We train drone pilots and do light survey work from the same fields. We need an electric hexacopter with tall landing legs that serves both jobs and travels in a van.

1. Volume is 300 a year. It is a middle-priced product.
2. It carries 2 kg on our existing payload plates, which fix from below with four M4 screws on 154 x 80 mm. Keep 350 mm clear between that face and the ground.
3. It hovers for 21 minutes without payload and for 14 minutes with it.
4. Full lift is at least 1.7 times the loaded weight, so that a student can recover from a mistake.
5. Ready to fly, it weighs no more than 11.5 kg without payload.
6. Ready to fly, it fits in a circle of 1,850 mm and stands no taller than 720 mm.
7. For the van it packs down to a floor space of 800 x 800 mm, standing on its own legs, without tools or loose pieces.
8. It survives a landing at 3 g with payload, and stands on a 20 degree slope.
9. First flights are on a line. When the line's end is reached at 2 m/s, it pulls down with 430 N. Its hook needs a hole of at least 18 mm.
10. Heading comes from satellites. The receiver needs its two antennas at least 300 mm apart.
11. A student must be able to tell nose from tail in flight.
12. Batteries change in two minutes without tools.
13. We fly from grass. A shower caught in flight must not bring it down.
14. Our shop does light machining, sheet and tube work. It cannot work carbon fibre, and moulding tools pay only for pieces that we need more than 1,000 times a year.

---

**What the air and the ground ask**

Ready to fly, it weighs about 11.2 kg: the pieces add up to 10.8 kg, and I count 0.4 kg for wires, glue and solder. With payload that makes 13.2 kg. That is 129.5 N, or 21.6 N a rotor. A 3 g landing puts 3 x 129.5 = 389 N into the legs; I size for 390 N.

Endurance settles the propeller. At 11.2 kg each rotor lifts 18.3 N. A 472 mm disc has 0.175 m², so the ideal power is 120 W a rotor and 718 W in all. With real blades, motors and controllers I count on 1,300 W. Two 6S 13 Ah packs hold 577 Wh; 80 % of that gives 21 minutes. Packs of 10 Ah would give about 18. A 380 mm propeller would need about 1,610 W and hover for 17 minutes, so it loses. The packs have 15C cells, which are ample for 90 A, and I count on 1.75 kg each; 25C cells would take the aircraft to about 11.6 kg, which is too much.

With rotors 600 mm from the centre, neighbouring discs clear each other by about 123 mm. The arms rise 5 degrees, and the span over the discs is 1,661 mm.

**Folding six arms into 800 mm**

Arms that swing level would be flat and simple. But from a hinge 217 mm out, an arm with its pod reaches 428 mm sideways, which makes 960 mm across. Arms that unplug leave six loose pieces, and a student can swap rotors that turn opposite ways. The payload already demands tall legs, so I fold the arms down beside them. The four corner arms fold 90 degrees. The two side arms come to rest on the legs at 86 degrees. Folded, the aircraft takes about 700 x 590 mm.

The propellers fold too. On hanging arms, the level, straight blades of two neighbours would cross 181 mm from their shafts, and a blade reaches 236 mm. Set upright, they would strike the ground. So each blade swings on a shoulder screw, 24 mm from the shaft.

The arm joint carries flight loads every day, so the hinge pin should not. An aluminium block ends in a lug and an M38 x 1.5 nose. The insert on the tube has a fork for the lug, and a collar works as a union nut that draws the two faces together. Greased and turned by hand to 5 N m, a plain collar would clamp with 5 / (0.15 x (21.4 + 16.9) + 0.24 mm), about 840 N. Full thrust gives 39 N x 391 mm = 15 N m at the face, less 2 N m of arm weight. I estimate that the faces would then bear to about 14 N m, which is too close.

So a plate with two wings, 76 mm across, is bonded round the collar. The same grip, 34 mm from the axis instead of 21, gives 8 N m and clamps with about 1,340 N. The faces then stay fully shut to about 13 N m and bear to about 22; hover asks about 5. When the loose collar slides down a hanging arm, the wings pass the leg by about 7 mm, and its antenna and the folded blades by about 10.

With the collar off, disc springs press two friction washers with 1,300 N: 1,300 x 0.25 x 4.2 mm x 2 = 2.7 N m. The arm's weight asks 2 N m, so it stays where it is put.

**Frame, arms and legs**

The arm blocks sit between two plates 40 mm apart. Full thrust at 428 mm from a block's middle is 16.7 N m, which the plates take as a push and pull of 417 N. A single plate would have to take it in bending. The lower plate is 3 mm, because the legs and the tether pull on it; the upper is 2 mm.

Carbon is excluded, so sheets and tubes are G10 glass laminate. It is heavier and less stiff, and I accept that. The 28 x 26 mm arm tube sees 39 N x 342 mm = 13.3 N m, or 24 MPa. With a modulus of 18 GPa it bends 3.7 mm at full thrust.

Feet under the pods would send landings through the folding joints, and would be in the way when the arms hang. Two T-legs bolt to the lower plate instead, splayed 21 degrees. Each takes 195 N with a lever of 167 mm at its socket's mouth: 33 N m on a 25 x 23 mm tube, 75 MPa. The bolt holes raise that locally; I estimate 155 MPa against about 300. The lower plate should see about 230 of 340 MPa.

The batteries hang in a box under the frame. On top they would need a taller canopy, which would have to come off at every change. The packs stand side by side between the payload screws, so no screw can reach a cell. That bounds their width, so they are 75 mm tall. They go in from the rear over a 10 mm sill, and hook-and-loop straps hold them. The straps run 1.5 mm below the floor, so four 2 mm spacers, bonded under it at the payload screws, keep the payload plate off them.

**Rotor drive**

Each rotor is a direct-drive outrunner of 330 rpm/V, which gives 0.029 N m per ampere. Hover takes 0.40 N m and loaded hover 0.47, against 0.55 rated. At the controller's 30 A limit it gives 0.85 N m and 39 N of lift. There is no reducer. The lower of two 696 bearings takes the thrust and a 20 N preload, 59 N at full lift, which is light duty. The controller lies on a thermal pad in a finned aluminium base under each motor.

**Pieces and processes**

Three families, each above 1,000 a year, are moulded in glass-filled nylon: pod housings (1,800), blades (1,800 of each hand) and leg tee halves (1,200). They carry draft, and the housing's tube seat is bored afterwards. Plates and box walls are routed from sheet and locate by tabs in slots. Joint blocks and inserts are turned and milled from 7075; collars, the wings round them, leg sockets and the motor's turned parts, except its steel shaft, are 6061. The canopy is vacuum-formed ASA, with a 3 degree wall so that it leaves its form. Stators, magnet rings, controllers, flight electronics, packs, plugs, standoffs and screws are bought.

**Wires**

Both packs feed one distribution board through anti-spark plugs; pulling both plugs isolates everything. At six times 30 A, each pack gives 90 A, which is its plug's rating. Two power wires and a throttle lead run inside each arm. The joint has a 20 x 12 mm way, so an XT60 plug passes, and waves in the wires give the length that folding draws out. The flight controller sits on four silicone balls. At 0.5 N/mm each under 70 g it rings at 27 Hz, well below the rotors' 69 Hz.

**Assembly and service**

Motor, pod and arm are built aside, in that order. Sockets, tether eye and battery inlets go on the lower plate, then pillars, arms and box, then the board and flight controller. Side walls drop in and the upper plate closes them. Legs, canopy, propellers and batteries follow. With the canopy off and its battery leads unsoldered, the board lifts out through a hatch 156 mm across flats.

**Check against the brief**

1. Volume: the processes suit it; the shop's hours for 1,800 of each machined arm piece are to be worked out. Price: not costed, which must be done before release.
2. Payload: met, with 392 mm clear under the spacers, of 350 asked.
3. Hover: 80 % of 577 Wh at 1,300 W gives 21.3 minutes; 21 are asked. The power is an estimate, so this stays open; a test must find no more than 1,319 W. With payload: about 1,660 W and 16.7 minutes, of 14 asked; met on paper, and to be tested too.
4. Lift: 6 x 39 = 234 N, 1.81 times the loaded weight. That is only 6 % above 1.7, on an estimated pull, so it stays open; each rotor must pull 1.7 x 129.5 / 6 = 36.7 N, which is to be measured on part-used packs. The blades' necks need a spin test at full thrust, and so do the arm joints, which then carry 13 of about 22 N m. That counts on 8 N m at the collar's wings; whether students' hands reach it is to be tested.
5. Mass: about 11.2 of 11.5 kg. That leaves 0.3 kg on estimated masses, too little to call it met; the first aircraft must be weighed.
6. Size: met; 1,661 of 1,850 mm across and 641 of 720 mm high at the blade tips.
7. Packing: met, about 700 x 590 mm of 800 x 800. Nothing holds the folded blades except friction; if the road shakes them loose, they need a clip.
8. Landing: to be tested. A landing on one leg could double its tube's 155 MPa to 310, above 300, and the lower plate's 230 to 460, above 340, so both must be thicker unless a sum rules this out. Slope: met. The pads reach 265 mm fore and aft; with the centre of mass at about 500 mm it tips at about 28 degrees.
9. Line: the eye has a 20 mm hole and sees 150 MPa, against a yield of about 275. The plate round its screws is to be tested. The line also pulls 171 mm ahead of the centre: 430 N x 0.171 m = 74 N m, nose down, where the front rotors give about 40. The eye must move, or a bridle centre the pull, before flights on a line.
10. Antennas: met, 341 mm apart, of 300.
11. Heading: the front arms are red; the pods' lamps are all alike and do not help. To be tested in flight.
12. Battery change: no tools, as long as the payload plate leaves the rear 60 mm of the floor free, where the straps close; the buyer has yet to confirm that it does, and the time is to be tested.
13. Rain: to be tested. The canopy is not sealed, and the pods have vents with drain holes below.
14. Shop limits: met. There is no carbon, each injection mould makes more than 1,000 pieces a year, and the canopy, at 300, needs only a form.

A dry collar would clamp with only about 500 N, even at 8 N m, and the joint would bear about 8 N m, less than full thrust asks. So its grease is a service item, and thread and shoulder also carry a bonded dry lubricant. At a friction of 0.2 the joint then bears about 17 N m without grease; the friction after wear is to be tested. Only preload and an O-ring's drag keep the greased collar from running loose; a vibration test must show whether it needs a lock.

One more weak spot may not stay. The arms have no fuses of their own: a controller cuts off a short behind it, but a short in an arm's power wires is left to the packs' 100 A fuses. Each arm must get its own on the distribution board, rated above 30 A, quick enough to save the wires, and able to break the current that both packs drive into a short; the type is to be worked out. The model that follows doesn't have these fuses, and they hold up its release for flight.

design.py (build123d, millimetres) builds the pieces and their assembly, and ends with product, the parts list, where each made piece names the folder of its shop programs. Its other words: bodies: what moves as one, the first standing still; joins: how the copies of a body hold; joints: a tree, each at 0 in the pose drawn; stops: copies that meet at the end of a range; cables: drawn only; order: each copy with the way it comes from, and how far; show: about six seconds of the product at work; yearly: how many are made in a year; spec: the ratings, loads, sizes and flows of such a product; drives: what moves each axis; tools: tool points with their payload; balances: it walks, flies, swims or balances; tolerances: datums, sizes and fits that matter, by piece. Part 1 of 3:

FILE: design.py
"""Hexacopter trainer with folding arms, folding propellers and tall T-legs."""

import functools
import math

from build123d import *


ON = (Align.CENTER, Align.CENTER, Align.MIN)
UNDER = (Align.CENTER, Align.CENTER, Align.MAX)

# Layout. The nose is toward -y; arms are numbered clockwise from it, and odd rotors turn counter-clockwise.
ROTOR_R = 600
DIHEDRAL = 5
ROOT_Z = 514  # where the arms' axes meet the centre line
AZIMUTHS = (240, 180, 120, 60, 0, 300)
PROPELLER_ANGLES = (73, 70, -54, 27, -26, 5)
RED_ARMS = (0, 5)
ROTOR_S = ROTOR_R / math.cos(math.radians(DIHEDRAL))
WALL_AZIMUTHS = (30, 90, 150, 210, 270, 330)

# Screw holes. Screws in tapped holes and plain nuts are set with threadlocker; all other screws have lock nuts.
M3_CLEAR, M4_CLEAR = 3.4, 4.5
M3_TAP, M4_TAP = 2.5, 3.3

# Canopy
SKIRT_Z = 510.5
CANOPY_WALL = 1.5
CANOPY_APOTHEM = 153
CANOPY_DRAFT = 3
CANOPY_EDGE_R = 3.5
EAVES_Z, EAVES_SLOPE = 560, 42
RIDGE_Z, RIDGE_HALF, DECK_SLOPE = 592, 8, 10.5
LOBE_R, LOBE_HALF, LOBE_FLARE = 194.5, 25, 22
LOBE_TOP_Z, LOBE_BACK, SIDE_LOBE_SLOPE, CORNER_LOBE_SLOPE = 559, 120, 17, 7.5
DOME_TOP_Z, DOME_CROWN = 623.5, (330, 150)  # radii across and along
DOME_HALF_W, DOME_HALF_L = 86, 97  # its diamond outline at the height of the ridge
DOME_FLANK, DOME_FLANK_SLOPE, DOME_LEAN = 79, 45, 33
ARM_CUTOUT_R, ARM_CUTOUT_Z = 20, 531
CANOPY_SCREW_Z = 532
CANOPY_SCREWS = {30: 22, 150: -22, 210: 0, 330: 0}  # azimuth of a wall, and place along it; the rear two lie beside the antenna posts
GASKET_W, GASKET_T, GASKET_SQUEEZE = 5, 2, 0.75

# Centre frame
LOWER_Z, LOWER_T = 507, 3
FRAME_H = 40
SHEET_T = 2
FLOOR_Z = LOWER_Z + LOWER_T
UPPER_Z = FLOOR_Z + FRAME_H
ROOF_Z = UPPER_Z + SHEET_T
LOWER_INSET, UPPER_INSET = 3, 5
PLATE_CORNER_R = 4
HATCH_R = 90
STANDOFF_R, STANDOFF_D = 90, 6
POST_R, POST_BACK, POST_W, POST_HOLE = 141, 135, 8, (10, 8)  # drilled and tapped depth
SIDE_WALL_R, SIDE_WALL_L, SIDE_TAB_AT = 132, 116, 36
TAB_L, TAB_ROOT_R, SLOT_W = 20, 1, 2.2
SLOT_L = TAB_L + 2 * TAB_ROOT_R + SLOT_W
LEAD_HOLE_D, GROMMET_BORE, GROMMET_D, GROMMET_LIP = 10, 7.5, 13, 1.5
LEAD_AT = (114, 50)

# Arm joint, along the arm from the joint's face
JOINT_S = 211
BLOCK_W, BLOCK_BACK, BLOCK_FRONT, BLOCK_BORE = 40, -55, -21, 28
BLOCK_SCREW_R, BLOCK_SCREW_Y, BLOCK_HOLE_DEPTH, BLOCK_THREAD_DEPTH = (163, 181), 15.5, 11, 9.5
BLOCK_HOLES = [(r, side * BLOCK_SCREW_Y) for r in BLOCK_SCREW_R for side in (1, -1)]
BLOCK_WINDOW_R = sum(BLOCK_SCREW_R) / 2
BLOCK_TOP_WINDOW, BLOCK_SIDE_WINDOW, WINDOW_CORNER_R = (22, 20), (9, 28), 3.5
LOCK_THREAD, LOCK_PITCH, LOCK_L, NOSE_END_WALL = 38, 1.5, 11, 9  # M38 x 1.5 on the block's nose
ORING_BORE, ORING_CORD, ORING_GROOVE_W = 36, 1.5, 2.8  # squeezed by a sixth; its drag keeps the collar from running loose
ORING_AT = -LOCK_L - ORING_GROOVE_W / 2
WAY_W, WAY_H, WAY_Z, WAY_CHAMFER = 20, 12, 2, 0.5  # the cable way passes an XT60 plug
PIN_D, PIN_X, PIN_Z, PIN_SHOULDER, PIN_THREAD_L = 5, 6, -10, 15, 7
LUG_W, LUG_HOLE = 6, 5.1  # loose on the screw, so that the collar clamps the faces and not the hinge
FRICTION_D, FRICTION_T, DISC_STACK_D, DISC_STACK_T = 11, 1, 10, 2.05  # 1,300 N on two washers hold 2.7 N m; the arm's weight asks 2
FORK_W, FORK_DEPTH, CHEEK_T = LUG_W + 2 * FRICTION_T, 13, 3
CHEEK_Y, RELIEF_X, RELIEF_Z, RELIEF_R = FORK_W / 2 + CHEEK_T, 14, -2, 3.5
HEAD_D, HEAD_L, SLEEVE_D, SLEEVE_END, SOCKET_FROM = 36.2, 26.5, 31, 49, 19
DOWEL_D, DOWEL_L, DOWEL_HOLE, DOWEL_X = 3, 6, 3.05, 23  # clocks the tube in the insert
COLLAR_D, COLLAR_FROM, COLLAR_TO, COLLAR_THREAD_TO = 42, -15, 29, 3
COLLAR_MOUTH, COLLAR_BORE, COLLAR_NECK = 38.5, 36.4, 31.3
COLLAR_GROOVES, COLLAR_GROOVE_W, COLLAR_GROOVE_DEPTH = [-12 + 6.5 * k for k in range(5)], 1, 0.4
FLUTES, FLUTE_D, FLUTE_DEPTH = 30, 6, 0.3
COLLAR_WING_AT, COLLAR_WING_T, COLLAR_WING_RIM, COLLAR_WING_W, COLLAR_WING_SPAN = 18, 6, 46, 16, 76  # the loose collar's wings pass the leg by 7
ARM_D, TUBE_WALL, BOND_GAP = 28, 1, 0.1
FOLD, SIDE_FOLD, COLLAR_TURNS = 90, 86.1, 24

# Pod, about the point where the rotor's axis meets the arm's
POD_R, POD_TOP, POD_RIM_Z, POD_RIM_R, POD_SHOULDER_R = 42.5, 15, -10, 41, 12
POD_WALL, POD_BORE_R = 3, 39.2
MOULD_DRAFT = 1
CLAMP_FROM, CLAMP_BORE, TUBE_STOP, PASSAGE_D = -82, 28.05, -46, 26
NECK = ((CLAMP_FROM, 17.5, 17.5), (-70, 17.5, 17.5), (-58, 18.2, 17.5), (-46, 21.8, 17.2), (-34, 28.5, 15.8), (-22, 34, 13))  # x, half width, half height
EAR_Z, EAR_HALF, EAR_FROM, EAR_TO, EAR_DRAFT, SLIT_W = -26, 5, -75, -47, 0.6, 2
PINCH_X, PINCH_Z, M3_WASHER_T = (-70, -53), -21.5, 0.5  # tightened to 0.3 N m
RIVET_D, RIVET_HOLE, RIVET_X, RIVET_SEAT, RIVET_SPOT_D = 3.2, 3.3, -55, 18, 7  # sets the rotor upright, and keeps the pod on its tube
VENT_ANGLES = tuple(22.5 * k for k in range(-6, 7) if abs(k) not in (2, 6))
VENT_R, VENT_L, VENT_W, VENT_FLOOR = 37.4, 6, 7, 4
POD_SCREW_R, POD_SCREW_ANGLES = 35, (45, 135, 225, 315)
WING_POCKET, WING_CEILING_Z, WING_SLOPE = ((-52, 16.2), (-39.6, 15.8), (-32.9, 27)), 1.5, 50  # under each side of the neck
POD_BOSS_D, POD_WELL_D, POD_BOSS_FLOOR = 9.6, 6.4, 2.5
POD_CENTRE_HOLE, PHASE_HOLE_X, PHASE_HOLE_D = 13.4, -15, 7
MOTOR_PLATE_T = 2
LAMP_D, LAMP_L = 7, 7
BASE_TOP, BASE_BOTTOM, BASE_FLAT_R = -8.5, -16, 32
BASE_RECESS_R, BASE_FLOOR = 30.5, -14
DRAIN_D, DRAIN_X = 5, 27  # rain from the vents leaves the recess at its low side, whichever way round the base is fitted
DRAINS = [(side * DRAIN_X, 0) for side in (1, -1)]
FIN_D, FIN_Z, FIN_GAP, FIN_GAPS_X = 44, -22, 3, (4.5, 9.5, 14.5)
NOTCH_W, NOTCH_R, NOTCH_Z = 6, 36, -11.5
NOTCH_ANGLES = tuple(22.5 * k for k in range(16) if k % 4 != 2)
ESC_SIZE, ESC_FLANGE, ESC_SCREW_Y, THERMAL_PAD_T = (30, 42, 11), 2.5, 17, 0.5
BULLET_D, BULLET_DEPTH, BULLET_L, BULLET_Y, BULLET_Z, LAMP_PORT = 3.5, 6, 7, (-10, -5, 0), 4, (7.5, 7)  # on the controller's outer end

# Motor, at the pod's heights
FOOT_D, FOOT_TOP, FOOT_PCD, FOOT_NOTCH_R, FOOT_NOTCH_AT = 38, 20.5, 25, 7, 18.5
BEARING_D, BEARING_BORE, BEARING_W, INNER_RING_D = 15, 6, 5, 8.9  # 696 with C3 clearance
BEARING_SEAT = BEARING_D - 0.015  # the middle of N6; the rings are pressed in with retaining compound, which holds them when the base is hot
JOURNAL_D = 5.99  # g5: the shaft slides through both inner rings
SPACER_D, SPACER_L, LIP_T, LIP_BORE = 14.9, 8, 1, 13
PRELOAD_BORE, PRELOAD_D, PRELOAD_T, SHAFT_WASHER_T = 6.1, 8, 0.6, 1
BEARING_TOP = POD_TOP + 2 * BEARING_W + SPACER_L
SHAFT_END, SHAFT_SHOULDER = POD_TOP, BEARING_TOP + PRELOAD_T  # the washer seats on the end; the spring under the shoulder preloads both bearings
STATOR_D, STATOR_BORE, STATOR_Z, STATOR_H, STATOR_SEAT_D, SLOTS = 54, 20, 24, 8, 21.6, 24
COIL_OVERHANG = 2.3
MOTOR_D, YOKE_BORE, RING_Z, RING_TOP, MAGNET_BORE, POLES = 63, 59.6, 22, 35, 55, 28
BELL_SPIGOT_Z, BELL_SPIGOT_BORE, BELL_CEILING, BELL_EDGE_Z, BELL_TOP, BELL_BOSS_D = 33, 56.5, 36, 38.5, 42, 28
BELL_WINDOWS, BELL_WINDOW_R, SPOKE_W, BELL_WINDOW_CORNER = 6, (15.5, 27), 4.5, 2.5
SHAFT_SEAT, SHAFT_PRESS, PILOT_D, PILOT_H, SHAFT_HOLE_DEPTH = 8, 0.025, 10, 3, 9

# Propeller
HUB_T, HUB_D, HUB_W, HUB_PCD, PIVOT_R = 7, 30, 18, 20, 24
WASHER_T, WAVE_T, ROOT_T, ROOT_D, STRAP_T, STRAP_W = 1, 1, 5, 19, 2, 14
PIVOT_D, PIVOT_SEAT, STRAP_HOLE = 5, 2, 5.05  # the screw's shoulder stands in the hub and fits the strap, so both take the blade's pull
ROOT_HOLE, GATE_FLAT = 5.3, 0.3
HUB_SCREW_ANGLES = (0, 90, 180, 270)  # through the strap's slot, and beside it
HUB_TOP = BELL_TOP + HUB_T
BLADE_Z = HUB_TOP + WASHER_T + ROOT_T / 2
STRAP_Z = HUB_TOP + 2 * WASHER_T + ROOT_T
BLADE_LAND = 0.9  # edges are thicker than an aerofoil's
# radius; leading and trailing edge across; their heights; thickness; camber. The pitch is about 170
BLADE_NECK = ((29, 6.5, -6.5, 0, 0, 4.8, 0), (36, 8, -9, 0.8, -1.2, 4.6, 0.2), (46, 10, -18.5, 4.2, -6, 4.2, 1), (58, 11.5, -29.5, 7.5, -11, 3.6, 2))
BLADE_SPAN = (BLADE_NECK[-1], (85, 12, -27.5, 6.5, -6.5, 3.2, 1.8), (120, 11.5, -23.5, 4.7, -3.4, 2.8, 1.4), (155, 10, -19, 3.4, -1.7, 2.3, 1.1),
              (190, 8, -15, 2.5, -0.8, 1.9, 0.8), (222, 5.5, -11.5, 1.7, -0.4, 1.5, 0.5))
BLADE_TIP = (BLADE_SPAN[-1], (236, 0.5, -4.5, 1, 0.4, 1.1, 0.1))
BLADE_FORWARD, BLADE_BACK = 133, 104  # until it meets the strap and the hub

# Legs, along the leg from the skid's axis
SPLAY, TRACK = 21, 584
LEG_D, SKID_D, SKID_L = 25, 20, 524
PAD_D, PAD_L, PAD_GRIP, SKID_CAP_T = 44, 120, 1.5, 3
SKID_Z = PAD_D / 2
LEG_S = (LOWER_Z - SKID_Z) / math.cos(math.radians(SPLAY))
LEG_TOP_X = TRACK / 2 - (LOWER_Z - SKID_Z) * math.tan(math.radians(SPLAY))
SOCKET_D, SOCKET_L, SOCKET_STOP, SOCKET_BORE, SOCKET_PASSAGE = 32, 54, 8, 25.05, 21
CROSS_SEAT, CROSS_BOLT_AT, CROSS_HOLE, LEAD_IN = 15.4, 42, 4.1, 0.6
SADDLE_W, SADDLE_H, SOCKET_FILLET = 33, 18, 2
FLANGE_T, FLANGE_FROM, FLANGE_TO, FLANGE_W, FLANGE_CORNER_R = 5, -18.5, 33, 58, 5
FLANGE_BOLT_X, FLANGE_BOLT_Y = (-11, 26), 23
TEE_WALL, TEE_H, TEE_HALF_L, TEE_WEB, TEE_WEB_X, TEE_WAIST_X, TEE_GAP = 3, 50, 29, 4, 26.5, 19, 1
TEE_BOLT_X, TEE_BOLT_Y = 21, (19, 44)
TEE_BOLTS = [(side * TEE_BOLT_X, y) for y in TEE_BOLT_Y for side in (1, -1)]
TEE_PIN_Y, TEE_PIN_HOLE, TEE_BOSS_D = 40, 3.2, 7.5  # one bolt through the leg and one through the skid set the skid fore and aft
LEG_BOSS_Z, SKID_BOSS_Z = LEG_D / 2 + TEE_WALL - 0.5, SKID_D / 2 + TEE_WALL - 0.5
LEG_FROM = SKID_D / 2 + 2
LEG_L = LEG_S - SOCKET_STOP - LEG_FROM

# Antennas
GNSS_R, GNSS_AZIMUTHS, GNSS_Z, GNSS_D, GNSS_H, GNSS_FOOT_H = 197, (30, 150), 571, 46, 46, 16
MAST_D, MAST_THREAD, MAST_BORE, MAST_FLANGE_D, MAST_FLANGE_T, MAST_STUD = 14, 12, 8, 20, 5, 14
MAST_RELIEF_D = 10.4
EAR_W = 30
ROD_TOP, ROD_L, ROD_BASE_D, ROD_BASE_L, ROD_D = 454, 172, 13, 66, 10
CLIP_L, CLIP_WALL, ROD_GRIP, ROD_GAP = 50, 1.4, 0.6, 1.2
ROD_X = LEG_D / 2 + ROD_GAP + ROD_BASE_D / 2
SMA_THREAD, SMA_PITCH, SMA_STUD, SMA_FLATS, SMA_L = 6.35, 0.706, 5, 8, 11  # 1/4-36
TIE_W, TIE_T, TIE_TAIL, TIE_AT = 3, 1, 12, 51

# Battery box
BOX_W, BOX_L, BOX_POST_L = 168, 210, 110
BOX_Z = LOWER_Z - BOX_POST_L  # the top of its floor
BOX_LIP = 2
BOX_POST_AT, BOX_SIDE_TAB_AT, BOX_FRONT_TAB_AT = (77, 98), 72, 55
BOX_VENT_Z, BOX_VENT, BOX_VENT_Y = 431, (56, 3), 34
PACK, PACK_MAT_T = (72, 190, 75), 2
PACK_X, PULL_LOOP, PULL_LOOP_Z = PACK[0] / 2 + 0.1, (28, 20), 22
REAR_WINDOW, SILL_H = (148, 90), 10  # the packs are lifted over the rear wall's sill, which stops them in flight
STRAP_X, BELT_W, BELT_T = 58, 20, 1.5
FLOOR_WINDOW, FLOOR_WINDOW_Y = (44, 56), 42
PAYLOAD_AT, PAYLOAD_NUT_HOLE, PAYLOAD_NUT_H = (77, 40), 6.4, 2  # four M4, beside the packs so that no screw can reach a cell
PAYLOAD_SPACER_D, PAYLOAD_SPACER_T = 12, 2  # keep the payload plate off the straps and screw heads
EYE_W, EYE_T, EYE_FROM, EYE_TO, EYE_HOLE_D, EYE_HOLE_Y = 34, 5, -110, -175, 20, -161
EYE_SCREWS, M4_WASHER_T = [(side * 11, y) for y in (-119, -143) for side in (-1, 1)], 0.8

# Avionics
BOARD_R, BOARD_T, BOARD_SPACER, BOARD_HOLES = 70, 2, 8, 25
BOARD_Z = FLOOR_Z + BOARD_SPACER
XT60_R, XT60, XT60_PITCH, XT60_PLUG_H = 56, (8.2, 15.6, 15), 7.2, 8
XT90, XT90_PITCH, XT90_AT, XT90_SCREW_X = (21, 10.6, 14), 11, ((-PACK_X, 119), (PACK_X, 119)), 15
XT90_FLANGE, XT90_PLUG_H = 4, 14
BATTERY_PADS = ((-7, 46), (-7, 60), (7, 46), (7, 60))  # plus and minus of each pack
BOARD_PIN_HOLE = 4.5
POWER_OUT_AT = (0, -60)
DAMPER_R, DAMPER_D, DAMPER_H, DAMPER_NECK = 35, 13, 10, 6  # four at 0.5 N/mm under 70 g ring at 27 Hz; the rotors turn at 69 Hz and more
TRAY_W, TRAY_CORNER_R = 62, 6
TRAY_Z = BOARD_Z + BOARD_T + DAMPER_H
CONTROLLER, MODULE, MODULE_X = (40, 46, 14), (32, 52, 13), 109
GH_PITCH, GH_T, GH_LATCH, GH_H, GH_DEPTH, GH_SOCKET_H = 1.25, 3, 1.15, 5.7, 3.5, 4.05  # JST GH
PLUG_GRIP = 0.04
THROTTLE_PORTS = ((-15, -16), (-15, 0), (-15, 16), (15, 16), (15, 0), (15, -16))  # four ways
POWER_PORT, SERIAL_PORTS = (0, -16), ((-6, 8), (6, 8))  # six ways, to the Pixhawk connector standard
MODULE_PORT, MODULE_JACK_X, MODULE_JACK_Z = (0, 0), 9, 8
JACK_L, MCX_D, MCX_L = 3, 3.5, 6


def sin(degrees):
    return math.sin(math.radians(degrees))


def cos(degrees):
    return math.cos(math.radians(degrees))


def tan(degrees):
    return math.tan(math.radians(degrees))


def polar(radius, angle, across=0):
    return (radius * cos(angle) - across * sin(angle), radius * sin(angle) + across * cos(angle))


def four(x, y):
    return [(x, y), (-x, y), (-x, -y), (x, -y)]


def turned(points, axis=Axis.Z):
    """A solid of revolution: points are (radius, z) about Z, or (x, radius) about X."""
    with BuildPart() as body:
        with BuildSketch(Plane.XZ):
            Polygon(*points, align=None)
        revolve(axis=axis)
    return body.part


def ring(bore, d, length):
    with BuildPart() as body:
        with BuildSketch():
            Circle(d / 2)
            Circle(bore / 2, mode=Mode.SUBTRACT)
        extrude(amount=length)
    return body.part


def carbon_tube(d, length):
    return ring(d - 2 * TUBE_WALL, d, length)


def drill_hole(d, depth, tap=None):
    """A blind hole from z = 0 downward that ends in the drill's point; a thread is plain, at its major diameter."""
    point = [(d / 2, -depth), (0, -depth - d / 2 / tan(59))]
    mouth = [(tap[0] / 2, 0), (tap[0] / 2, -tap[1]), (d / 2, -tap[1])] if tap else [(d / 2, 0)]
    return turned([(0, 0), *mouth, *point])


# ---------------------------------------------------------------- canopy

def facet(point, azimuth, slope):
    """A plane through the point that looks toward the azimuth and rises from there at the slope."""
    return Plane(point, z_dir=(cos(azimuth) * sin(slope), sin(azimuth) * sin(slope), cos(slope)))


def faceted(facets, inset, crown=None):
    """A convex block behind the facets, with its edges rounded; crown gives the radii of a domed top."""
    with BuildPart() as block:
        with Locations((0, 0, SKIRT_Z - 20)):
            Box(500, 500, 150, align=ON)
        for plane in facets:
            split(bisect_by=plane.offset(-inset), keep=Keep.BOTTOM)
        if crown:
            across, along = crown
            with BuildSketch(Plane((0, 0, DOME_TOP_Z - along), x_dir=(1, 0, 0), z_dir=(0, 0, 1))):
                with Locations((0, along - across)):
                    Circle(across - inset)
                Rectangle(2 * along, along + 1, align=(Align.CENTER, Align.MIN), mode=Mode.INTERSECT)
            revolve(axis=Axis((0, 0, DOME_TOP_Z - along), (1, 0, 0)), revolution_arc=180, mode=Mode.INTERSECT)
        fillet(block.edges() - block.faces().sort_by(Axis.Z)[0].edges(), CANOPY_EDGE_R - inset)
    return block.part


@functools.cache
def canopy_body(inset):
    """The canopy as one solid, so far inside its skin; it runs on below the rim."""
    wall = 90 - CANOPY_DRAFT
    eaves = CANOPY_APOTHEM - (EAVES_Z - SKIRT_Z) * tan(CANOPY_DRAFT)
    core = [facet((*polar(CANOPY_APOTHEM, a), SKIRT_Z), a, wall) for a in WALL_AZIMUTHS]
    core += [facet((*polar(eaves, a), EAVES_Z), a, EAVES_SLOPE) for a in WALL_AZIMUTHS]
    core += [facet((0, side * RIDGE_HALF, RIDGE_Z), side * 90, DECK_SLOPE) for side in (1, -1)] + [facet((0, 0, RIDGE_Z), 0, 0)]
    lobe = [facet((LOBE_R, 0, SKIRT_Z), 0, wall), facet((LOBE_BACK, 0, SKIRT_Z), 180, 90)]
    lobe += [facet((LOBE_R, side * LOBE_HALF, SKIRT_Z), side * (90 - LOBE_FLARE), wall) for side in (1, -1)]
    side_lobe, corner_lobe = (faceted([*lobe, facet((LOBE_R, 0, LOBE_TOP_Z), 0, slope)], inset) for slope in (SIDE_LOBE_SLOPE, CORNER_LOBE_SLOPE))
    cheek = math.degrees(math.atan2(DOME_HALF_W, DOME_HALF_L))
    dome = [facet((side * DOME_HALF_W, 0, RIDGE_Z), 90 - side * 90 + way * cheek, 90 - DOME_LEAN) for side in (1, -1) for way in (1, -1)]
    dome += [facet((side * DOME_FLANK, 0, RIDGE_Z), 90 - side * 90, DOME_FLANK_SLOPE) for side in (1, -1)] + [facet((0, 0, EAVES_Z - 2), 0, 180)]
    with BuildPart() as body:
        add(faceted(core, inset))
        with PolarLocations(0, 2):
            add(side_lobe)
        with Locations(*[Rot(0, 0, a) for a in AZIMUTHS if a % 180]):
            add(corner_lobe)
        add(faceted(dome, inset, DOME_CROWN))
    return body.part


def arm_frame(azimuth):
    """X runs out along the arm from the aircraft's centre line."""
    return Rot(0, 0, azimuth) * Pos(0, 0, ROOT_Z) * Rot(0, -DIHEDRAL, 0)


BLOCK_FRAME = (arm_frame(0) * Pos(JOINT_S, 0, 0)).inverse()  # the aircraft's frame, as the block of the arm at azimuth 0 sees it
CANOPY_SCREW_WALLS = [Rot(0, 0, a) * Pos(0, along, 0) for a, along in CANOPY_SCREWS.items()]


def make_canopy():
    with BuildPart() as canopy:
        add(canopy_body(0))
        add(canopy_body(CANOPY_WALL), mode=Mode.SUBTRACT)
        split(bisect_by=Plane.XY.offset(SKIRT_Z))
        with BuildPart(mode=Mode.PRIVATE) as cutout:
            with BuildSketch(Plane.YZ.offset(LOBE_R - 9)):
                with Locations((0, ARM_CUTOUT_Z)):
                    Circle(ARM_CUTOUT_R)
                    Rectangle(2 * ARM_CUTOUT_R, 30, align=(Align.CENTER, Align.MAX))
            extrude(amount=12)
        with PolarLocations(0, 6):
            add(cutout.part, mode=Mode.SUBTRACT)
        with Locations(*[wall * canopy_screw_seat(0) for wall in CANOPY_SCREW_WALLS]):
            Cylinder(M3_CLEAR / 2, 8, mode=Mode.SUBTRACT)
    return canopy.part


def canopy_screw_seat(inset):
    """On the skirt, or so far behind it, with z pointing out of it."""
    r = CANOPY_APOTHEM - (CANOPY_SCREW_Z - SKIRT_Z) * tan(CANOPY_DRAFT)
    return Location(facet((r, 0, CANOPY_SCREW_Z), 0, 90 - CANOPY_DRAFT).offset(-inset))


def star(inset, corner_r):
    """The canopy's six-lobed plan, so far inside its rim."""
    half = LOBE_HALF + inset * tan(LOBE_FLARE) - inset / cos(LOBE_FLARE)
    tip = LOBE_R - inset
    run = (tip * cos(30) + half * sin(30) - CANOPY_APOTHEM + inset) / (cos(30) - tan(LOBE_FLARE) * sin(30))
    root = (tip - run, half + run * tan(LOBE_FLARE))
    lobe = [(root[0], -root[1]), (tip, -half), (tip, half), root]
    with BuildSketch() as plan:
        Polygon(*[polar(r, a, t) for a in sorted(AZIMUTHS) for r, t in lobe], align=None)
        fillet(plan.vertices(), corner_r)
    return plan.sketch


def make_canopy_gasket():
    """Its free rim presses on the canopy against rattling. The body is not sealed: air passes under the skirt."""
    inset = CANOPY_WALL + (ROOF_Z - SKIRT_Z) * tan(CANOPY_DRAFT) - GASKET_SQUEEZE
    with BuildPart() as gasket:
        with BuildSketch():
            add(star(inset, 2.5))
            add(star(inset + GASKET_W, 1), mode=Mode.SUBTRACT)
        extrude(amount=GASKET_T)
    return gasket.part


# ---------------------------------------------------------------- centre frame

BLOCK_SCREWS = [polar(r, a, across) for a in AZIMUTHS for r, across in BLOCK_HOLES]
STANDOFFS = [polar(STANDOFF_R, a) for a in WALL_AZIMUTHS] + [polar(POST_R, a) for a in WALL_AZIMUTHS if a not in CANOPY_SCREWS]
PILLARS = STANDOFFS + [polar(POST_R, a, along) for a, along in CANOPY_SCREWS.items()]
FLANGE_BOLTS = [(way * (LEG_TOP_X + x), side * FLANGE_BOLT_Y) for way in (1, -1) for x in FLANGE_BOLT_X for side in (1, -1)]
XT90_SCREWS = [(x + side * XT90_SCREW_X, y) for x, y in XT90_AT for side in (1, -1)]
LEAD_HOLES = four(*LEAD_AT)
MODULE_LEAD_HOLES = LEAD_HOLES[1::2]
SIDE_WALL_SLOTS = [Location((*polar(SIDE_WALL_R, a, side * SIDE_TAB_AT), 0), (0, 0, a + 90)) for a in WALL_AZIMUTHS for side in (1, -1)]
BOX_SIDE_X, BOX_FRONT_Y = (BOX_W - SHEET_T) / 2, -(BOX_L - SHEET_T) / 2
BOX_SLOTS = [Location((x, y, 0), (0, 0, 90)) for x, y in four(BOX_SIDE_X, BOX_SIDE_TAB_AT)] + [Pos(*p) for p in four(BOX_FRONT_TAB_AT, BOX_FRONT_Y)]


def make_lower_plate():
    with BuildPart() as plate:
        with BuildSketch() as plan:
            add(star(LOWER_INSET, PLATE_CORNER_R))
            with Locations(*[Location((*polar(GNSS_R - 40, a), 0), (0, 0, a)) for a in GNSS_AZIMUTHS]):
                SlotCenterToCenter(80, EAR_W)
            ear_roots = [polar(CANOPY_APOTHEM - LOWER_INSET, a, side * EAR_W / 2) for a in GNSS_AZIMUTHS for side in (1, -1)]
            fillet([plan.vertices().sort_by_distance((*p, 0))[0] for p in ear_roots], 2 * PLATE_CORNER_R)
            with Locations(*BLOCK_SCREWS, *FLANGE_BOLTS, *EYE_SCREWS):
                Circle(M4_CLEAR / 2, mode=Mode.SUBTRACT)
            with Locations(*PILLARS, *four(*BOX_POST_AT), *four(BOARD_HOLES, BOARD_HOLES), *XT90_SCREWS):
                Circle(M3_CLEAR / 2, mode=Mode.SUBTRACT)
            with Locations(*LEAD_HOLES):
                Circle(LEAD_HOLE_D / 2, mode=Mode.SUBTRACT)
            with Locations(*[polar(GNSS_R, a) for a in GNSS_AZIMUTHS]):
                Circle(MAST_THREAD / 2 + 0.25, mode=Mode.SUBTRACT)
            with Locations(*XT90_AT):  # windows for XT90E panel sockets
                RectangleRounded(XT90[0] + 1, XT90[1] + 1, 1.5, mode=Mode.SUBTRACT)
            with Locations(*SIDE_WALL_SLOTS, *BOX_SLOTS):
                SlotOverall(SLOT_L, SLOT_W, mode=Mode.SUBTRACT)
        extrude(amount=LOWER_T)
    return plate.part


def make_upper_plate():
    with BuildPart() as plate:
        with BuildSketch():
            add(star(UPPER_INSET, PLATE_CORNER_R))
            with BuildSketch(mode=Mode.SUBTRACT) as hatch:
                RegularPolygon(HATCH_R, 6)
                fillet(hatch.vertices(), 3 * PLATE_CORNER_R)
            with Locations(*BLOCK_SCREWS):
                Circle(M4_CLEAR / 2, mode=Mode.SUBTRACT)
            with Locations(*PILLARS):
                Circle(M3_CLEAR / 2, mode=Mode.SUBTRACT)
            with Locations(*MODULE_LEAD_HOLES):
                Circle(LEAD_HOLE_D / 2, mode=Mode.SUBTRACT)
            with Locations(*SIDE_WALL_SLOTS):
                SlotOverall(SLOT_L, SLOT_W, mode=Mode.SUBTRACT)
        extrude(amount=SHEET_T)
    return plate.part


def tabbed_wall(length, height, tab_at, windows=(), window=None):
    """A wall that stands on y = 0 between two plates, with two tabs into each."""
    with BuildPart() as wall:
        with BuildSketch() as outline:
            with Locations((0, height / 2)):
                Rectangle(length, height)
                with GridLocations(2 * tab_at, 1, 2, 1):
                    Rectangle(TAB_L, height + 2 * SHEET_T)
            roots = [v for v in outline.vertices() if abs(v.X) < length / 2 - 0.1 and -0.1 < v.Y < height + 0.1]
            fillet(roots, TAB_ROOT_R)
            if windows:
                with Locations(*windows):
                    SlotOverall(*window, mode=Mode.SUBTRACT)
        extrude(amount=SHEET_T / 2, both=True)
    return wall.part


def make_side_wall():
    return tabbed_wall(SIDE_WALL_L, FRAME_H, SIDE_TAB_AT, [(side * 28, FRAME_H / 2) for side in (1, -1)], (40, 20))


def make_canopy_post():
    """Built at the origin, turned as it stands at azimuth 0 on the lower plate; its outer face leans with the canopy's skirt."""
    face = Pos(-POST_R, 0, -FLOOR_Z) * canopy_screw_seat(CANOPY_WALL)
    with BuildPart() as post:
        with Locations((POST_BACK - POST_R, 0, 0)):
            Box(20, POST_W, FRAME_H, align=(Align.MIN, Align.CENTER, Align.MIN))
        split(bisect_by=Plane(face), keep=Keep.BOTTOM)
        with Locations(Pos(0, 0, FRAME_H), Rot(180, 0, 0), face):
            add(drill_hole(M3_TAP, POST_HOLE[0], (3, POST_HOLE[1])), mode=Mode.SUBTRACT)
    return post.part


def make_tether_eye():
    with BuildPart() as eye:
        with BuildSketch():
            with Locations((0, (EYE_FROM + EYE_TO) / 2)):
                RectangleRounded(EYE_W, EYE_FROM - EYE_TO, 3)
            with Locations((0, EYE_HOLE_Y)):
                Circle(EYE_HOLE_D / 2, mode=Mode.SUBTRACT)
            with Locations(*EYE_SCREWS):
                Circle(M4_CLEAR / 2, mode=Mode.SUBTRACT)
            with Locations((0, -POST_R)):  # clears a screw's head
                Circle(3.5, mode=Mode.SUBTRACT)
        extrude(amount=EYE_T)
    return eye.part


# ---------------------------------------------------------------- battery box

def make_box_floor():
    with BuildPart() as floor:
        with BuildSketch():
            RectangleRounded(BOX_W + 2 * BOX_LIP, BOX_L + 2 * BOX_LIP, 2)
            with Locations(*BOX_SLOTS):
                SlotOverall(SLOT_L, SLOT_W, mode=Mode.SUBTRACT)
            with Locations(*four(*BOX_POST_AT)):
                Circle(M3_CLEAR / 2, mode=Mode.SUBTRACT)
            with Locations(*four(*PAYLOAD_AT)):
                Circle(PAYLOAD_NUT_HOLE / 2, mode=Mode.SUBTRACT)
            with Locations(*[(side * STRAP_X, -PACK[1] / 2 - BELT_T / 2) for side in (1, -1)]):
                SlotOverall(BELT_W + 5, 3, mode=Mode.SUBTRACT)
            with GridLocations(PACK[0], 2 * FLOOR_WINDOW_Y, 2, 2):
                RectangleRounded(*FLOOR_WINDOW, 8, mode=Mode.SUBTRACT)
        extrude(amount=LOWER_T)
    return floor.part


def make_box_side():
    return tabbed_wall(BOX_L - 2 * SHEET_T - 0.4, BOX_POST_L, BOX_SIDE_TAB_AT, [(side * BOX_VENT_Y, BOX_VENT_Z - BOX_Z) for side in (1, -1)], BOX_VENT)


def make_box_front():
    return tabbed_wall(BOX_W, BOX_POST_L, BOX_FRONT_TAB_AT)


def make_box_rear():
    with BuildPart() as rear:
        add(make_box_front())
        with BuildSketch():
            with Locations((0, SILL_H + REAR_WINDOW[1] / 2)):
                RectangleRounded(*REAR_WINDOW, 4)
        extrude(amount=SHEET_T, both=True, mode=Mode.SUBTRACT)
    return rear.part


# ---------------------------------------------------------------- arm joint

NOSE_OUTLINE = [(BLOCK_FRONT, LOCK_THREAD / 2), (-1, LOCK_THREAD / 2), (0, LOCK_THREAD / 2 - 1)]
BLOCK_INSIDE = [(BLOCK_BACK, BLOCK_BORE / 2 + 1), (BLOCK_BACK + 1, BLOCK_BORE / 2), (-NOSE_END_WALL, BLOCK_BORE / 2)]
BLOCK_MIDDLE = BLOCK_FRAME * Pos(BLOCK_WINDOW_R, 0, FLOOR_Z + FRAME_H / 2)


def cable_way(grow=0):
    with BuildSketch(Plane.YZ) as way:
        with Locations((0, WAY_Z)):
            RectangleRounded(WAY_W + 2 * grow, WAY_H + 2 * grow, WINDOW_CORNER_R + grow)
    return way.sketch


def make_arm_block():
    """Its nose points along +x, the joint's face is x = 0, and top and bottom lie level between the plates."""
    with BuildPart() as block:
        with Locations((BLOCK_BACK, 0, 0)):
            Box(BLOCK_FRONT - BLOCK_BACK, BLOCK_W, 60, align=(Align.MIN, Align.CENTER, Align.CENTER))
        split(bisect_by=Plane(BLOCK_FRAME * Pos(0, 0, FLOOR_Z)), keep=Keep.TOP)
        split(bisect_by=Plane(BLOCK_FRAME * Pos(0, 0, UPPER_Z)), keep=Keep.BOTTOM)
        add(turned([(BLOCK_FRONT, 0), *NOSE_OUTLINE, (0, 0)], Axis.X))
        with BuildSketch(Plane.XZ):
            with Locations((ORING_AT, ORING_BORE / 2)):
                Rectangle(ORING_GROOVE_W, 2 * ORING_CORD, align=(Align.CENTER, Align.MIN))
        revolve(axis=Axis.X, mode=Mode.SUBTRACT)
        add(turned([(BLOCK_BACK, 0), *BLOCK_INSIDE, (-NOSE_END_WALL, 0)], Axis.X), mode=Mode.SUBTRACT)
        extrude(cable_way(), amount=-NOSE_END_WALL, mode=Mode.SUBTRACT)
        with BuildSketch(Plane.XZ):  # the lug; the wires bend round its end when the arm folds
            with Locations((PIN_X, PIN_Z)):
                Circle(PIN_X)
                Rectangle(PIN_X, 2 * PIN_X, align=(Align.MAX, Align.CENTER))
                Circle(LUG_HOLE / 2, mode=Mode.SUBTRACT)
        extrude(amount=LUG_W / 2, both=True)
        with BuildSketch(Plane(BLOCK_MIDDLE)):
            RectangleRounded(*BLOCK_TOP_WINDOW, WINDOW_CORNER_R)
        extrude(amount=FRAME_H, both=True, mode=Mode.SUBTRACT)
        with BuildSketch(Plane(BLOCK_MIDDLE * Rot(90, 0, 0))):
            RectangleRounded(*BLOCK_SIDE_WINDOW, WINDOW_CORNER_R)
        extrude(amount=BLOCK_W, both=True, mode=Mode.SUBTRACT)
        with Locations(*[BLOCK_FRAME * Location((*p, z), (turn, 0, 0)) for p in BLOCK_HOLES for z, turn in ((UPPER_Z, 0), (FLOOR_Z, 180))]):
            add(drill_hole(M4_TAP, BLOCK_HOLE_DEPTH, (4, BLOCK_THREAD_DEPTH)), mode=Mode.SUBTRACT)
    return block.part


INSERT_OUTLINE = [(0, HEAD_D / 2 - 0.5), (0.5, HEAD_D / 2), (HEAD_L - 0.5, HEAD_D / 2), (HEAD_L, HEAD_D / 2 - 0.5), (HEAD_L, SLEEVE_D / 2),
                  (SLEEVE_END - 0.5, SLEEVE_D / 2), (SLEEVE_END, SLEEVE_D / 2 - 0.5)]
INSERT_BORE = [(SLEEVE_END, (ARM_D + BOND_GAP) / 2 + 0.4), (SLEEVE_END - 0.4, (ARM_D + BOND_GAP) / 2), (SOCKET_FROM, (ARM_D + BOND_GAP) / 2)]


def make_arm_insert():
    """Its cheeks stand free, so that the hinge screw closes them on the washers. The flat under them meets the nose when the arm hangs folded."""
    with BuildPart() as insert:
        add(turned([(0, 0), *INSERT_OUTLINE, *INSERT_BORE, (SOCKET_FROM, 0)], Axis.X))
        extrude(cable_way(), amount=SOCKET_FROM, mode=Mode.SUBTRACT)
        extrude(cable_way(WAY_CHAMFER), amount=WAY_CHAMFER, taper=45, mode=Mode.SUBTRACT)
        with BuildSketch():
            half = FORK_W / 2
            flank = [(0, half + WAY_CHAMFER), (WAY_CHAMFER, half), (FORK_DEPTH, half)]
            Polygon(*[(x, -y) for x, y in flank], *flank[::-1], align=None)
        extrude(amount=-HEAD_D, mode=Mode.SUBTRACT)
        with BuildSketch(Plane.XZ, mode=Mode.PRIVATE) as relief:  # room for the screw's head and nut
            with Locations((RELIEF_X, RELIEF_Z)):
                RectangleRounded(HEAD_D, HEAD_D, RELIEF_R, align=Align.MAX)
        with Locations((0, -CHEEK_Y, 0), (0, CHEEK_Y + HEAD_D, 0)):
            add(extrude(relief.sketch, amount=HEAD_D, mode=Mode.PRIVATE), mode=Mode.SUBTRACT)
        with BuildSketch(Plane.XZ):
            with Locations((PIN_X, PIN_Z)):
                Rectangle(PIN_X, PIN_X, align=Align.MAX)
                Circle(PIN_X, mode=Mode.SUBTRACT)
                Circle(PIN_D / 2)
            with Locations((0, PIN_Z - PIN_X - RELIEF_R)):
                SlotCenterToCenter(2 * RELIEF_X, 2 * RELIEF_R)
        extrude(amount=HEAD_D, both=True, mode=Mode.SUBTRACT)
        with Locations((DOWEL_X, 0, 0)):
            Cylinder(DOWEL_HOLE / 2, HEAD_D, align=ON, mode=Mode.SUBTRACT)
    return insert.part


COLLAR_OUTLINE = [(COLLAR_FROM, COLLAR_D / 2 - 0.5), (COLLAR_FROM + 0.5, COLLAR_D / 2), (COLLAR_TO - 1.5, COLLAR_D / 2), (COLLAR_TO, COLLAR_D / 2 - 1.5)]
COLLAR_MOUTH_OUTLINE = [(COLLAR_FROM, COLLAR_MOUTH / 2 + 0.4), (COLLAR_FROM + 0.8, COLLAR_MOUTH / 2), (-LOCK_L, COLLAR_MOUTH / 2)]
COLLAR_SHOULDER = [(HEAD_L, COLLAR_BORE / 2), (HEAD_L, COLLAR_NECK / 2 + 0.4), (HEAD_L + 0.4, COLLAR_NECK / 2), (COLLAR_TO, COLLAR_NECK / 2)]


def make_arm_collar():
    """A union nut: it runs on the nose's thread, and its shoulder draws the insert's face against the nose. Thread and shoulder carry a bonded dry lubricant and PTFE grease; 8 N m clamp with 1,340 N."""
    thread = [((COLLAR_MOUTH - LOCK_THREAD) / 2 - LOCK_L, LOCK_THREAD / 2), (COLLAR_THREAD_TO, LOCK_THREAD / 2), (COLLAR_THREAD_TO, COLLAR_BORE / 2)]
    with BuildPart() as collar:
        add(turned(COLLAR_OUTLINE + (COLLAR_MOUTH_OUTLINE + thread + COLLAR_SHOULDER)[::-1], Axis.X))
        with BuildSketch(Plane.XZ):
            with Locations(*[(x, COLLAR_D / 2) for x in COLLAR_GROOVES]):
                Rectangle(COLLAR_GROOVE_W, 2 * COLLAR_GROOVE_DEPTH)
        revolve(axis=Axis.X, mode=Mode.SUBTRACT)
        with BuildSketch(Plane.YZ.offset(COLLAR_FROM)):
            with PolarLocations((COLLAR_D + FLUTE_D) / 2 - FLUTE_DEPTH, FLUTES):
                Circle(FLUTE_D / 2)
        extrude(amount=COLLAR_GROOVES[-1] - COLLAR_FROM, mode=Mode.SUBTRACT)
    return collar.part


def make_collar_wing():
    """Bonded round the collar's smooth end, it gives the hand a longer lever."""
    with BuildPart() as wing:
        with BuildSketch() as plan:
            SlotOverall(COLLAR_WING_SPAN, COLLAR_WING_W)
            Circle(COLLAR_WING_RIM / 2)
            fillet([v for v in plan.vertices() if abs(v.X) < COLLAR_WING_RIM / 2 and abs(abs(v.Y) - COLLAR_WING_W / 2) < 0.01], 3)
            Circle((COLLAR_D + BOND_GAP) / 2, mode=Mode.SUBTRACT)
        extrude(amount=COLLAR_WING_T)
    return wing.part


ARM_L = round(ROTOR_S + TUBE_STOP - JOINT_S - SOCKET_FROM, 1)
# The dowel's hole and the rivet's, each looking out of the wall. One jig drills both, so that they stand square to each other
ARM_HOLES = [(Location((-ARM_D / 2, 0, DOWEL_X - SOCKET_FROM), (0, -90, 0)), DOWEL_HOLE), (Location((0, -ARM_D / 2, ARM_L + RIVET_X - TUBE_STOP), (90, 0, 0)), RIVET_HOLE)]


def make_arm_tube():
    with BuildPart() as tube:
        add(carbon_tube(ARM_D, ARM_L))
        for at, d in ARM_HOLES:
            with Locations(at):
                Cylinder(d / 2, 4 * TUBE_WALL, mode=Mode.SUBTRACT)
    return tube.part


def make_red_arm_tube():
    """The front pair, painted so that the pilot sees the heading."""
    return make_arm_tube()


# ---------------------------------------------------------------- pod

def pod_room():
    """The hollow of the pod housing, open downward."""
    top = POD_TOP - POD_WALL
    with BuildPart() as room:
        with BuildSketch(Plane.XZ) as profile:
            Polygon((0, -40), (POD_BORE_R + (40 + POD_RIM_Z) * tan(MOULD_DRAFT), -40), (POD_BORE_R - (top - POD_RIM_Z) * tan(MOULD_DRAFT), top), (0, top), align=None)
            fillet(profile.vertices().group_by(Axis.Y)[-1].sort_by(Axis.X)[-1], POD_SHOULDER_R - POD_WALL - 0.5)
        revolve(axis=Axis.Z)
    return room.part


def neck_section(x, half, high):
    """Round over the tube, and drawn out to each side."""
    with BuildSketch(Plane((x, 0, 0), x_dir=(0, 0, -1), z_dir=(1, 0, 0))) as section:
        with BuildLine():
            Spline(*[(high * cos(a), (half - (half - high) * cos(a) ** 2) * sin(a)) for a in range(0, 360, 15)], periodic=True)
        make_face()
    return section.sketch.face()


def clamp_bore(machined):
    """The tube's seat and the cable passage behind it; as moulded, the seat is smaller and has draft."""
    mouth, stop = (CLAMP_BORE / 2,) * 2 if machined else (ARM_D / 2 - 0.1, ARM_D / 2 - 0.48)
    lead_in = [(CLAMP_FROM, mouth + LEAD_IN), (CLAMP_FROM + LEAD_IN, mouth)] if machined else [(CLAMP_FROM, mouth)]
    return turned([(CLAMP_FROM - 1, 0), (CLAMP_FROM - 1, lead_in[0][1]), *lead_in, (TUBE_STOP, stop), (TUBE_STOP, PASSAGE_D / 2), (-35, PASSAGE_D / 2 - 0.3), (-35, 0)], Axis.X)


def drafted(sketch, height, draft=MOULD_DRAFT):
    """The sketch drawn up by height (down, if negative), growing narrower by the draft."""
    with BuildPart() as body:
        extrude(sketch, amount=height, taper=draft)
    return body.part


def pod_vent():
    with BuildSketch(Plane.XY.offset(POD_TOP + 1)) as window:
        with Locations((VENT_R, 0)):
            RectangleRounded(VENT_L, VENT_W, 1)
    return drafted(window.sketch, -(POD_TOP + 1 - VENT_FLOOR))


def wing_pocket():
    """Cores out the neck's flank from below."""
    tip, _, root = WING_POCKET
    with BuildPart() as pocket:
        with BuildSketch(Plane.XY.offset(-POD_TOP)) as plan:
            Polygon(*WING_POCKET, align=None)
            fillet(plan.vertices(), 1)
        extrude(amount=2 * POD_TOP, taper=EAR_DRAFT)
        outward = 90 + math.degrees(math.atan2(root[1] - tip[1], root[0] - tip[0]))
        split(bisect_by=facet((*tip, WING_CEILING_Z), outward, WING_SLOPE), keep=Keep.BOTTOM)
        mirror(about=Plane.XZ)
    return pocket.part


def pod_well(grow=0):
    """The counterbore of a base screw, from above, and its hole."""
    seat = BASE_TOP + POD_BOSS_FLOOR
    r = POD_WELL_D / 2 + grow
    return turned([(0, BASE_TOP), (M3_CLEAR / 2 + grow, BASE_TOP), (M3_CLEAR / 2 + grow, seat - grow), (r, seat - grow), (r + 0.25, POD_TOP + 1), (0, POD_TOP + 1)])


def make_pod_housing(machined=True):
    with BuildPart() as pod:
        with BuildSketch(Plane.XZ) as profile:
            with BuildLine():
                Polyline((POD_RIM_R, POD_RIM_Z), (0, POD_RIM_Z), (0, POD_TOP), (POD_R - POD_TOP * tan(2), POD_TOP), (POD_R, 0))
                TangentArc((POD_R, 0), (POD_RIM_R, POD_RIM_Z), tangent=(-tan(2), -1))
            make_face()
            fillet(profile.vertices().group_by(Axis.Y)[-1].sort_by(Axis.X)[-1], POD_SHOULDER_R)
        revolve(axis=Axis.Z)
        loft([neck_section(*row) for row in NECK])
        with BuildPart() as ears:
            with BuildSketch(Plane.XZ):
                Polygon((CLAMP_FROM, -12), (CLAMP_FROM, -17), (EAR_FROM, EAR_Z), (EAR_TO, EAR_Z), (-POD_RIM_R - 0.9, -20), (-POD_RIM_R - 0.6, -12), align=None)
            extrude(amount=2 * EAR_HALF, both=True)
            for side in (1, -1):
                split(bisect_by=facet((0, side * EAR_HALF, PINCH_Z), side * 90, 90 + EAR_DRAFT), keep=Keep.BOTTOM)
        add(turned([(0, POD_RIM_Z), (POD_RIM_R + 0.2, POD_RIM_Z), (POD_RIM_R + 0.4, -20), (0, -20)]), mode=Mode.SUBTRACT)
        add([pod_room(), wing_pocket()], mode=Mode.SUBTRACT)
        with BuildPart() as bosses:
            with BuildSketch(Plane.XY.offset(BASE_TOP)):
                with PolarLocations(POD_SCREW_R + POD_BOSS_D / 2, 4, POD_SCREW_ANGLES[0]):
                    SlotCenterToCenter(POD_BOSS_D, POD_BOSS_D)
            extrude(amount=POD_TOP - BASE_TOP, taper=-EAR_DRAFT)
            add(pod_room(), mode=Mode.INTERSECT)
        add(turned([(FOOT_D / 2 + 0.1, POD_TOP), (FOOT_D / 2 + 0.1, POD_TOP + 1), (FOOT_D / 2 + 1.6, POD_TOP + 1), (FOOT_D / 2 + 2, POD_TOP)]))  # centres the motor
        with Locations(*[polar(POD_SCREW_R, a) for a in POD_SCREW_ANGLES]):
            add(pod_well(), mode=Mode.SUBTRACT)
        with Locations(*[Rot(0, 0, a) for a in VENT_ANGLES]):
            add(pod_vent(), mode=Mode.SUBTRACT)
        with BuildSketch(Plane.XY.offset(POD_TOP)):
            Circle(POD_CENTRE_HOLE / 2)
            with Locations((PHASE_HOLE_X, 0)):
                Circle(PHASE_HOLE_D / 2)
            with PolarLocations(FOOT_PCD / 2, 4, 45):
                Circle(M3_CLEAR / 2)
        extrude(amount=-POD_WALL, mode=Mode.SUBTRACT)
        add(clamp_bore(machined), mode=Mode.SUBTRACT)
        with BuildSketch(Plane.YZ.offset(CLAMP_FROM - 1)):
            Polygon((-SLIT_W / 2, -11), (SLIT_W / 2, -11), (SLIT_W / 2 + 0.2, EAR_Z - 1), (-SLIT_W / 2 - 0.2, EAR_Z - 1), align=None)
        extrude(amount=1 - CLAMP_FROM - POD_BORE_R + 2, mode=Mode.SUBTRACT)
        if machined:
            with Locations(*[Location((x, 0, PINCH_Z), (90, 0, 0)) for x in PINCH_X]):
                Cylinder(M3_CLEAR / 2, 4 * EAR_HALF, mode=Mode.SUBTRACT)
            with Locations(Location((RIVET_X, -RIVET_SEAT, 0), (90, 0, 0))):
                Cylinder(RIVET_HOLE / 2, RIVET_SEAT, align=UNDER, mode=Mode.SUBTRACT)
                Cylinder(RIVET_SPOT_D / 2, RIVET_SPOT_D, align=ON, mode=Mode.SUBTRACT)
            with Locations(Location((POD_R, 0, 0), (0, 90, 0))):
                Cylinder(LAMP_D / 2, 2 * LAMP_L, mode=Mode.SUBTRACT)
    return pod.part


BASE_SPIGOT_R, BASE_RIM_R = POD_BORE_R - 0.2, POD_RIM_R - 0.2
BASE_BOWL = [(BASE_FLAT_R, BASE_BOTTOM), (37, -14.5), (BASE_RIM_R, POD_RIM_Z - 0.5)]  # an arc

def make_pod_base():
    with BuildPart() as base:
        with BuildSketch(Plane.XZ):
            with BuildLine():
                ThreePointArc(*BASE_BOWL)
                Polyline(BASE_BOWL[2], (BASE_RIM_R, POD_RIM_Z), (BASE_SPIGOT_R, POD_RIM_Z), (BASE_SPIGOT_R, BASE_TOP - 0.5), (BASE_SPIGOT_R - 0.5, BASE_TOP),
                         (BASE_RECESS_R, BASE_TOP), (BASE_RECESS_R, BASE_FLOOR), (0, BASE_FLOOR), (0, FIN_Z), (FIN_D / 2 - 1, FIN_Z), (FIN_D / 2, FIN_Z + 1),
                         (FIN_D / 2, BASE_BOTTOM), BASE_BOWL[0])
            make_face()
        revolve(axis=Axis.Z)
        with Locations(*[(side * x, 0, BASE_BOTTOM) for x in FIN_GAPS_X for side in (1, -1)]):
            Box(FIN_GAP, 2 * FIN_D, 10, align=UNDER, mode=Mode.SUBTRACT)
        with BuildSketch(Plane.XY.offset(NOTCH_Z)):
            with Locations(*[Location((*polar(NOTCH_R + 4, a), 0), (0, 0, a)) for a in NOTCH_ANGLES]):
                SlotCenterToCenter(8, NOTCH_W)
        extrude(amount=-10, mode=Mode.SUBTRACT)
        with Locations(*[polar(POD_SCREW_R, a) for a in POD_SCREW_ANGLES], (0, ESC_SCREW_Y), (0, -ESC_SCREW_Y)):
            Cylinder(1.5, 60, mode=Mode.SUBTRACT)  # M3
        with Locations(*DRAINS):
            Hole(DRAIN_D / 2)
    return base.part


# ---------------------------------------------------------------- motor

STATOR_TUBE_R = STATOR_BORE / 2 - 0.02
FOOT_OUTLINE = [(FOOT_D / 2 - 0.4, POD_TOP), (FOOT_D / 2, POD_TOP + 0.4), (FOOT_D / 2, FOOT_TOP), (STATOR_SEAT_D / 2, FOOT_TOP), (STATOR_SEAT_D / 2, STATOR_Z),
                (STATOR_TUBE_R, STATOR_Z), (STATOR_TUBE_R, BEARING_TOP + LIP_T - 0.5), (STATOR_TUBE_R - 0.5, BEARING_TOP + LIP_T)]
FOOT_BORE = [(LIP_BORE / 2, BEARING_TOP + LIP_T), (LIP_BORE / 2, BEARING_TOP), (BEARING_SEAT / 2, BEARING_TOP), (BEARING_SEAT / 2, POD_TOP + 0.4), (BEARING_SEAT / 2 + 0.4, POD_TOP)]


def make_motor_base():
    with BuildPart() as base:
        add(turned(FOOT_OUTLINE + FOOT_BORE))
        with Locations((0, 0, POD_TOP)):
            with PolarLocations(FOOT_NOTCH_AT, 4):
                Cylinder(FOOT_NOTCH_R, FOOT_TOP - POD_TOP, align=ON, mode=Mode.SUBTRACT)
            with PolarLocations(FOOT_PCD / 2, 4, 45):
                Cylinder(1.5, FOOT_TOP - POD_TOP, align=ON, mode=Mode.SUBTRACT)  # M3
    return base.part


def make_bearing_spacer():
    return ring(LIP_BORE, SPACER_D, SPACER_L)


def make_motor_plate():
    """Under the pod's deck, it spreads the motor screws' pull over as much nylon as the motor's foot covers."""
    with BuildPart() as plate:
        with BuildSketch():
            Circle(FOOT_D / 2)
            Circle(POD_CENTRE_HOLE / 2, mode=Mode.SUBTRACT)
            with PolarLocations(FOOT_NOTCH_AT, 4):
                Circle(FOOT_NOTCH_R, mode=Mode.SUBTRACT)
            with PolarLocations(FOOT_PCD / 2, 4, 45):
                Circle(M3_CLEAR / 2, mode=Mode.SUBTRACT)
        extrude(amount=MOTOR_PLATE_T)
    return plate.part


HUB_SCREWS = [polar(HUB_PCD / 2, a) for a in HUB_SCREW_ANGLES]
BELL_SPIGOT_R = YOKE_BORE / 2 - 0.02
BELL_OUTLINE = [(BELL_SPIGOT_R - 0.3, BELL_SPIGOT_Z), (BELL_SPIGOT_R, BELL_SPIGOT_Z + 0.3), (BELL_SPIGOT_R, RING_TOP), (MOTOR_D / 2, RING_TOP),
                (MOTOR_D / 2, BELL_EDGE_Z - 0.8), (MOTOR_D / 2 - 0.8, BELL_EDGE_Z), (BELL_BOSS_D / 2, BELL_TOP - 1), (BELL_BOSS_D / 2, BELL_TOP)]


def bell_window():
    with BuildSketch() as window:
        Circle(BELL_WINDOW_R[1])
        Circle(BELL_WINDOW_R[0], mode=Mode.SUBTRACT)
        with PolarLocations(BELL_WINDOW_R[1], BELL_WINDOWS):
            Rectangle(2 * BELL_WINDOW_R[1], SPOKE_W, mode=Mode.SUBTRACT)
        fillet(window.vertices(), BELL_WINDOW_CORNER)
    return window.sketch


def make_motor_bell():
    with BuildPart() as bell:
        add(turned([*BELL_OUTLINE, (SHAFT_SEAT / 2 + 0.4, BELL_TOP), (SHAFT_SEAT / 2, BELL_TOP - 0.4), (SHAFT_SEAT / 2, BELL_CEILING),
                    (BELL_SPIGOT_BORE / 2, BELL_CEILING), (BELL_SPIGOT_BORE / 2, BELL_SPIGOT_Z)]))
        extrude(bell_window(), amount=BELL_TOP, mode=Mode.SUBTRACT)
        with Locations(*HUB_SCREWS):
            Cylinder(1.5, BELL_TOP, align=ON, mode=Mode.SUBTRACT)  # M3
    return bell.part


SHAFT_OUTLINE = [(JOURNAL_D / 2 - 0.3, SHAFT_END), (JOURNAL_D / 2, SHAFT_END + 0.3), (JOURNAL_D / 2, SHAFT_SHOULDER),
                 ((SHAFT_SEAT + SHAFT_PRESS) / 2 - 0.2, SHAFT_SHOULDER), ((SHAFT_SEAT + SHAFT_PRESS) / 2, SHAFT_SHOULDER + 0.6), ((SHAFT_SEAT + SHAFT_PRESS) / 2, BELL_TOP),
                 (PILOT_D / 2 - 0.025, BELL_TOP), (PILOT_D / 2 - 0.025, BELL_TOP + PILOT_H - 0.5), (PILOT_D / 2 - 0.525, BELL_TOP + PILOT_H)]


def make_motor_shaft():
    """Its head takes the thrust from the bell, and centres the hub."""
    with BuildPart() as shaft:
        add(turned([(0, SHAFT_END), *SHAFT_OUTLINE, (0, BELL_TOP + PILOT_H)]))
        with Locations(Location((0, 0, SHAFT_END), (180, 0, 0))):
            add(drill_hole(M3_TAP, SHAFT_HOLE_DEPTH, (3, SHAFT_HOLE_DEPTH - 2)), mode=Mode.SUBTRACT)
    return shaft.part


def make_stator():
    with BuildPart() as stator:
        with BuildSketch(Plane.XY.offset(STATOR_Z)):
            Circle(STATOR_D / 2)
            Circle(STATOR_D / 2 - 1.2, mode=Mode.SUBTRACT)
            with PolarLocations(STATOR_D / 2, SLOTS, 180 / SLOTS):
                Rectangle(4, 1.6, mode=Mode.SUBTRACT)
            with PolarLocations(20, SLOTS):
                Rectangle(12.6, 2.2)
            Circle(15)
            Circle(STATOR_BORE / 2, mode=Mode.SUBTRACT)
        extrude(amount=STATOR_H)
        with BuildSketch(Plane.XY.offset(STATOR_Z - COIL_OVERHANG)):
            with PolarLocations(0, SLOTS):
                Polygon((15.5, -1.7), (25.2, -2.9), (25.2, 2.9), (15.5, 1.7), align=None)
        extrude(amount=STATOR_H + 2 * COIL_OVERHANG)
    return stator.part


def make_magnet_ring():
    with BuildPart() as ring:
        with BuildSketch(Plane.XY.offset(RING_Z)):
            Circle(MOTOR_D / 2)
            Circle(YOKE_BORE / 2, mode=Mode.SUBTRACT)
        extrude(amount=RING_TOP - RING_Z)
        with Locations((0, 0, STATOR_Z + STATOR_H / 2)):
            with PolarLocations(MAGNET_BORE / 2, POLES):
                Box((YOKE_BORE - MAGNET_BORE) / 2 + 0.2, 5, STATOR_H + 1, align=(Align.MIN, Align.CENTER, Align.CENTER))
    return ring.part
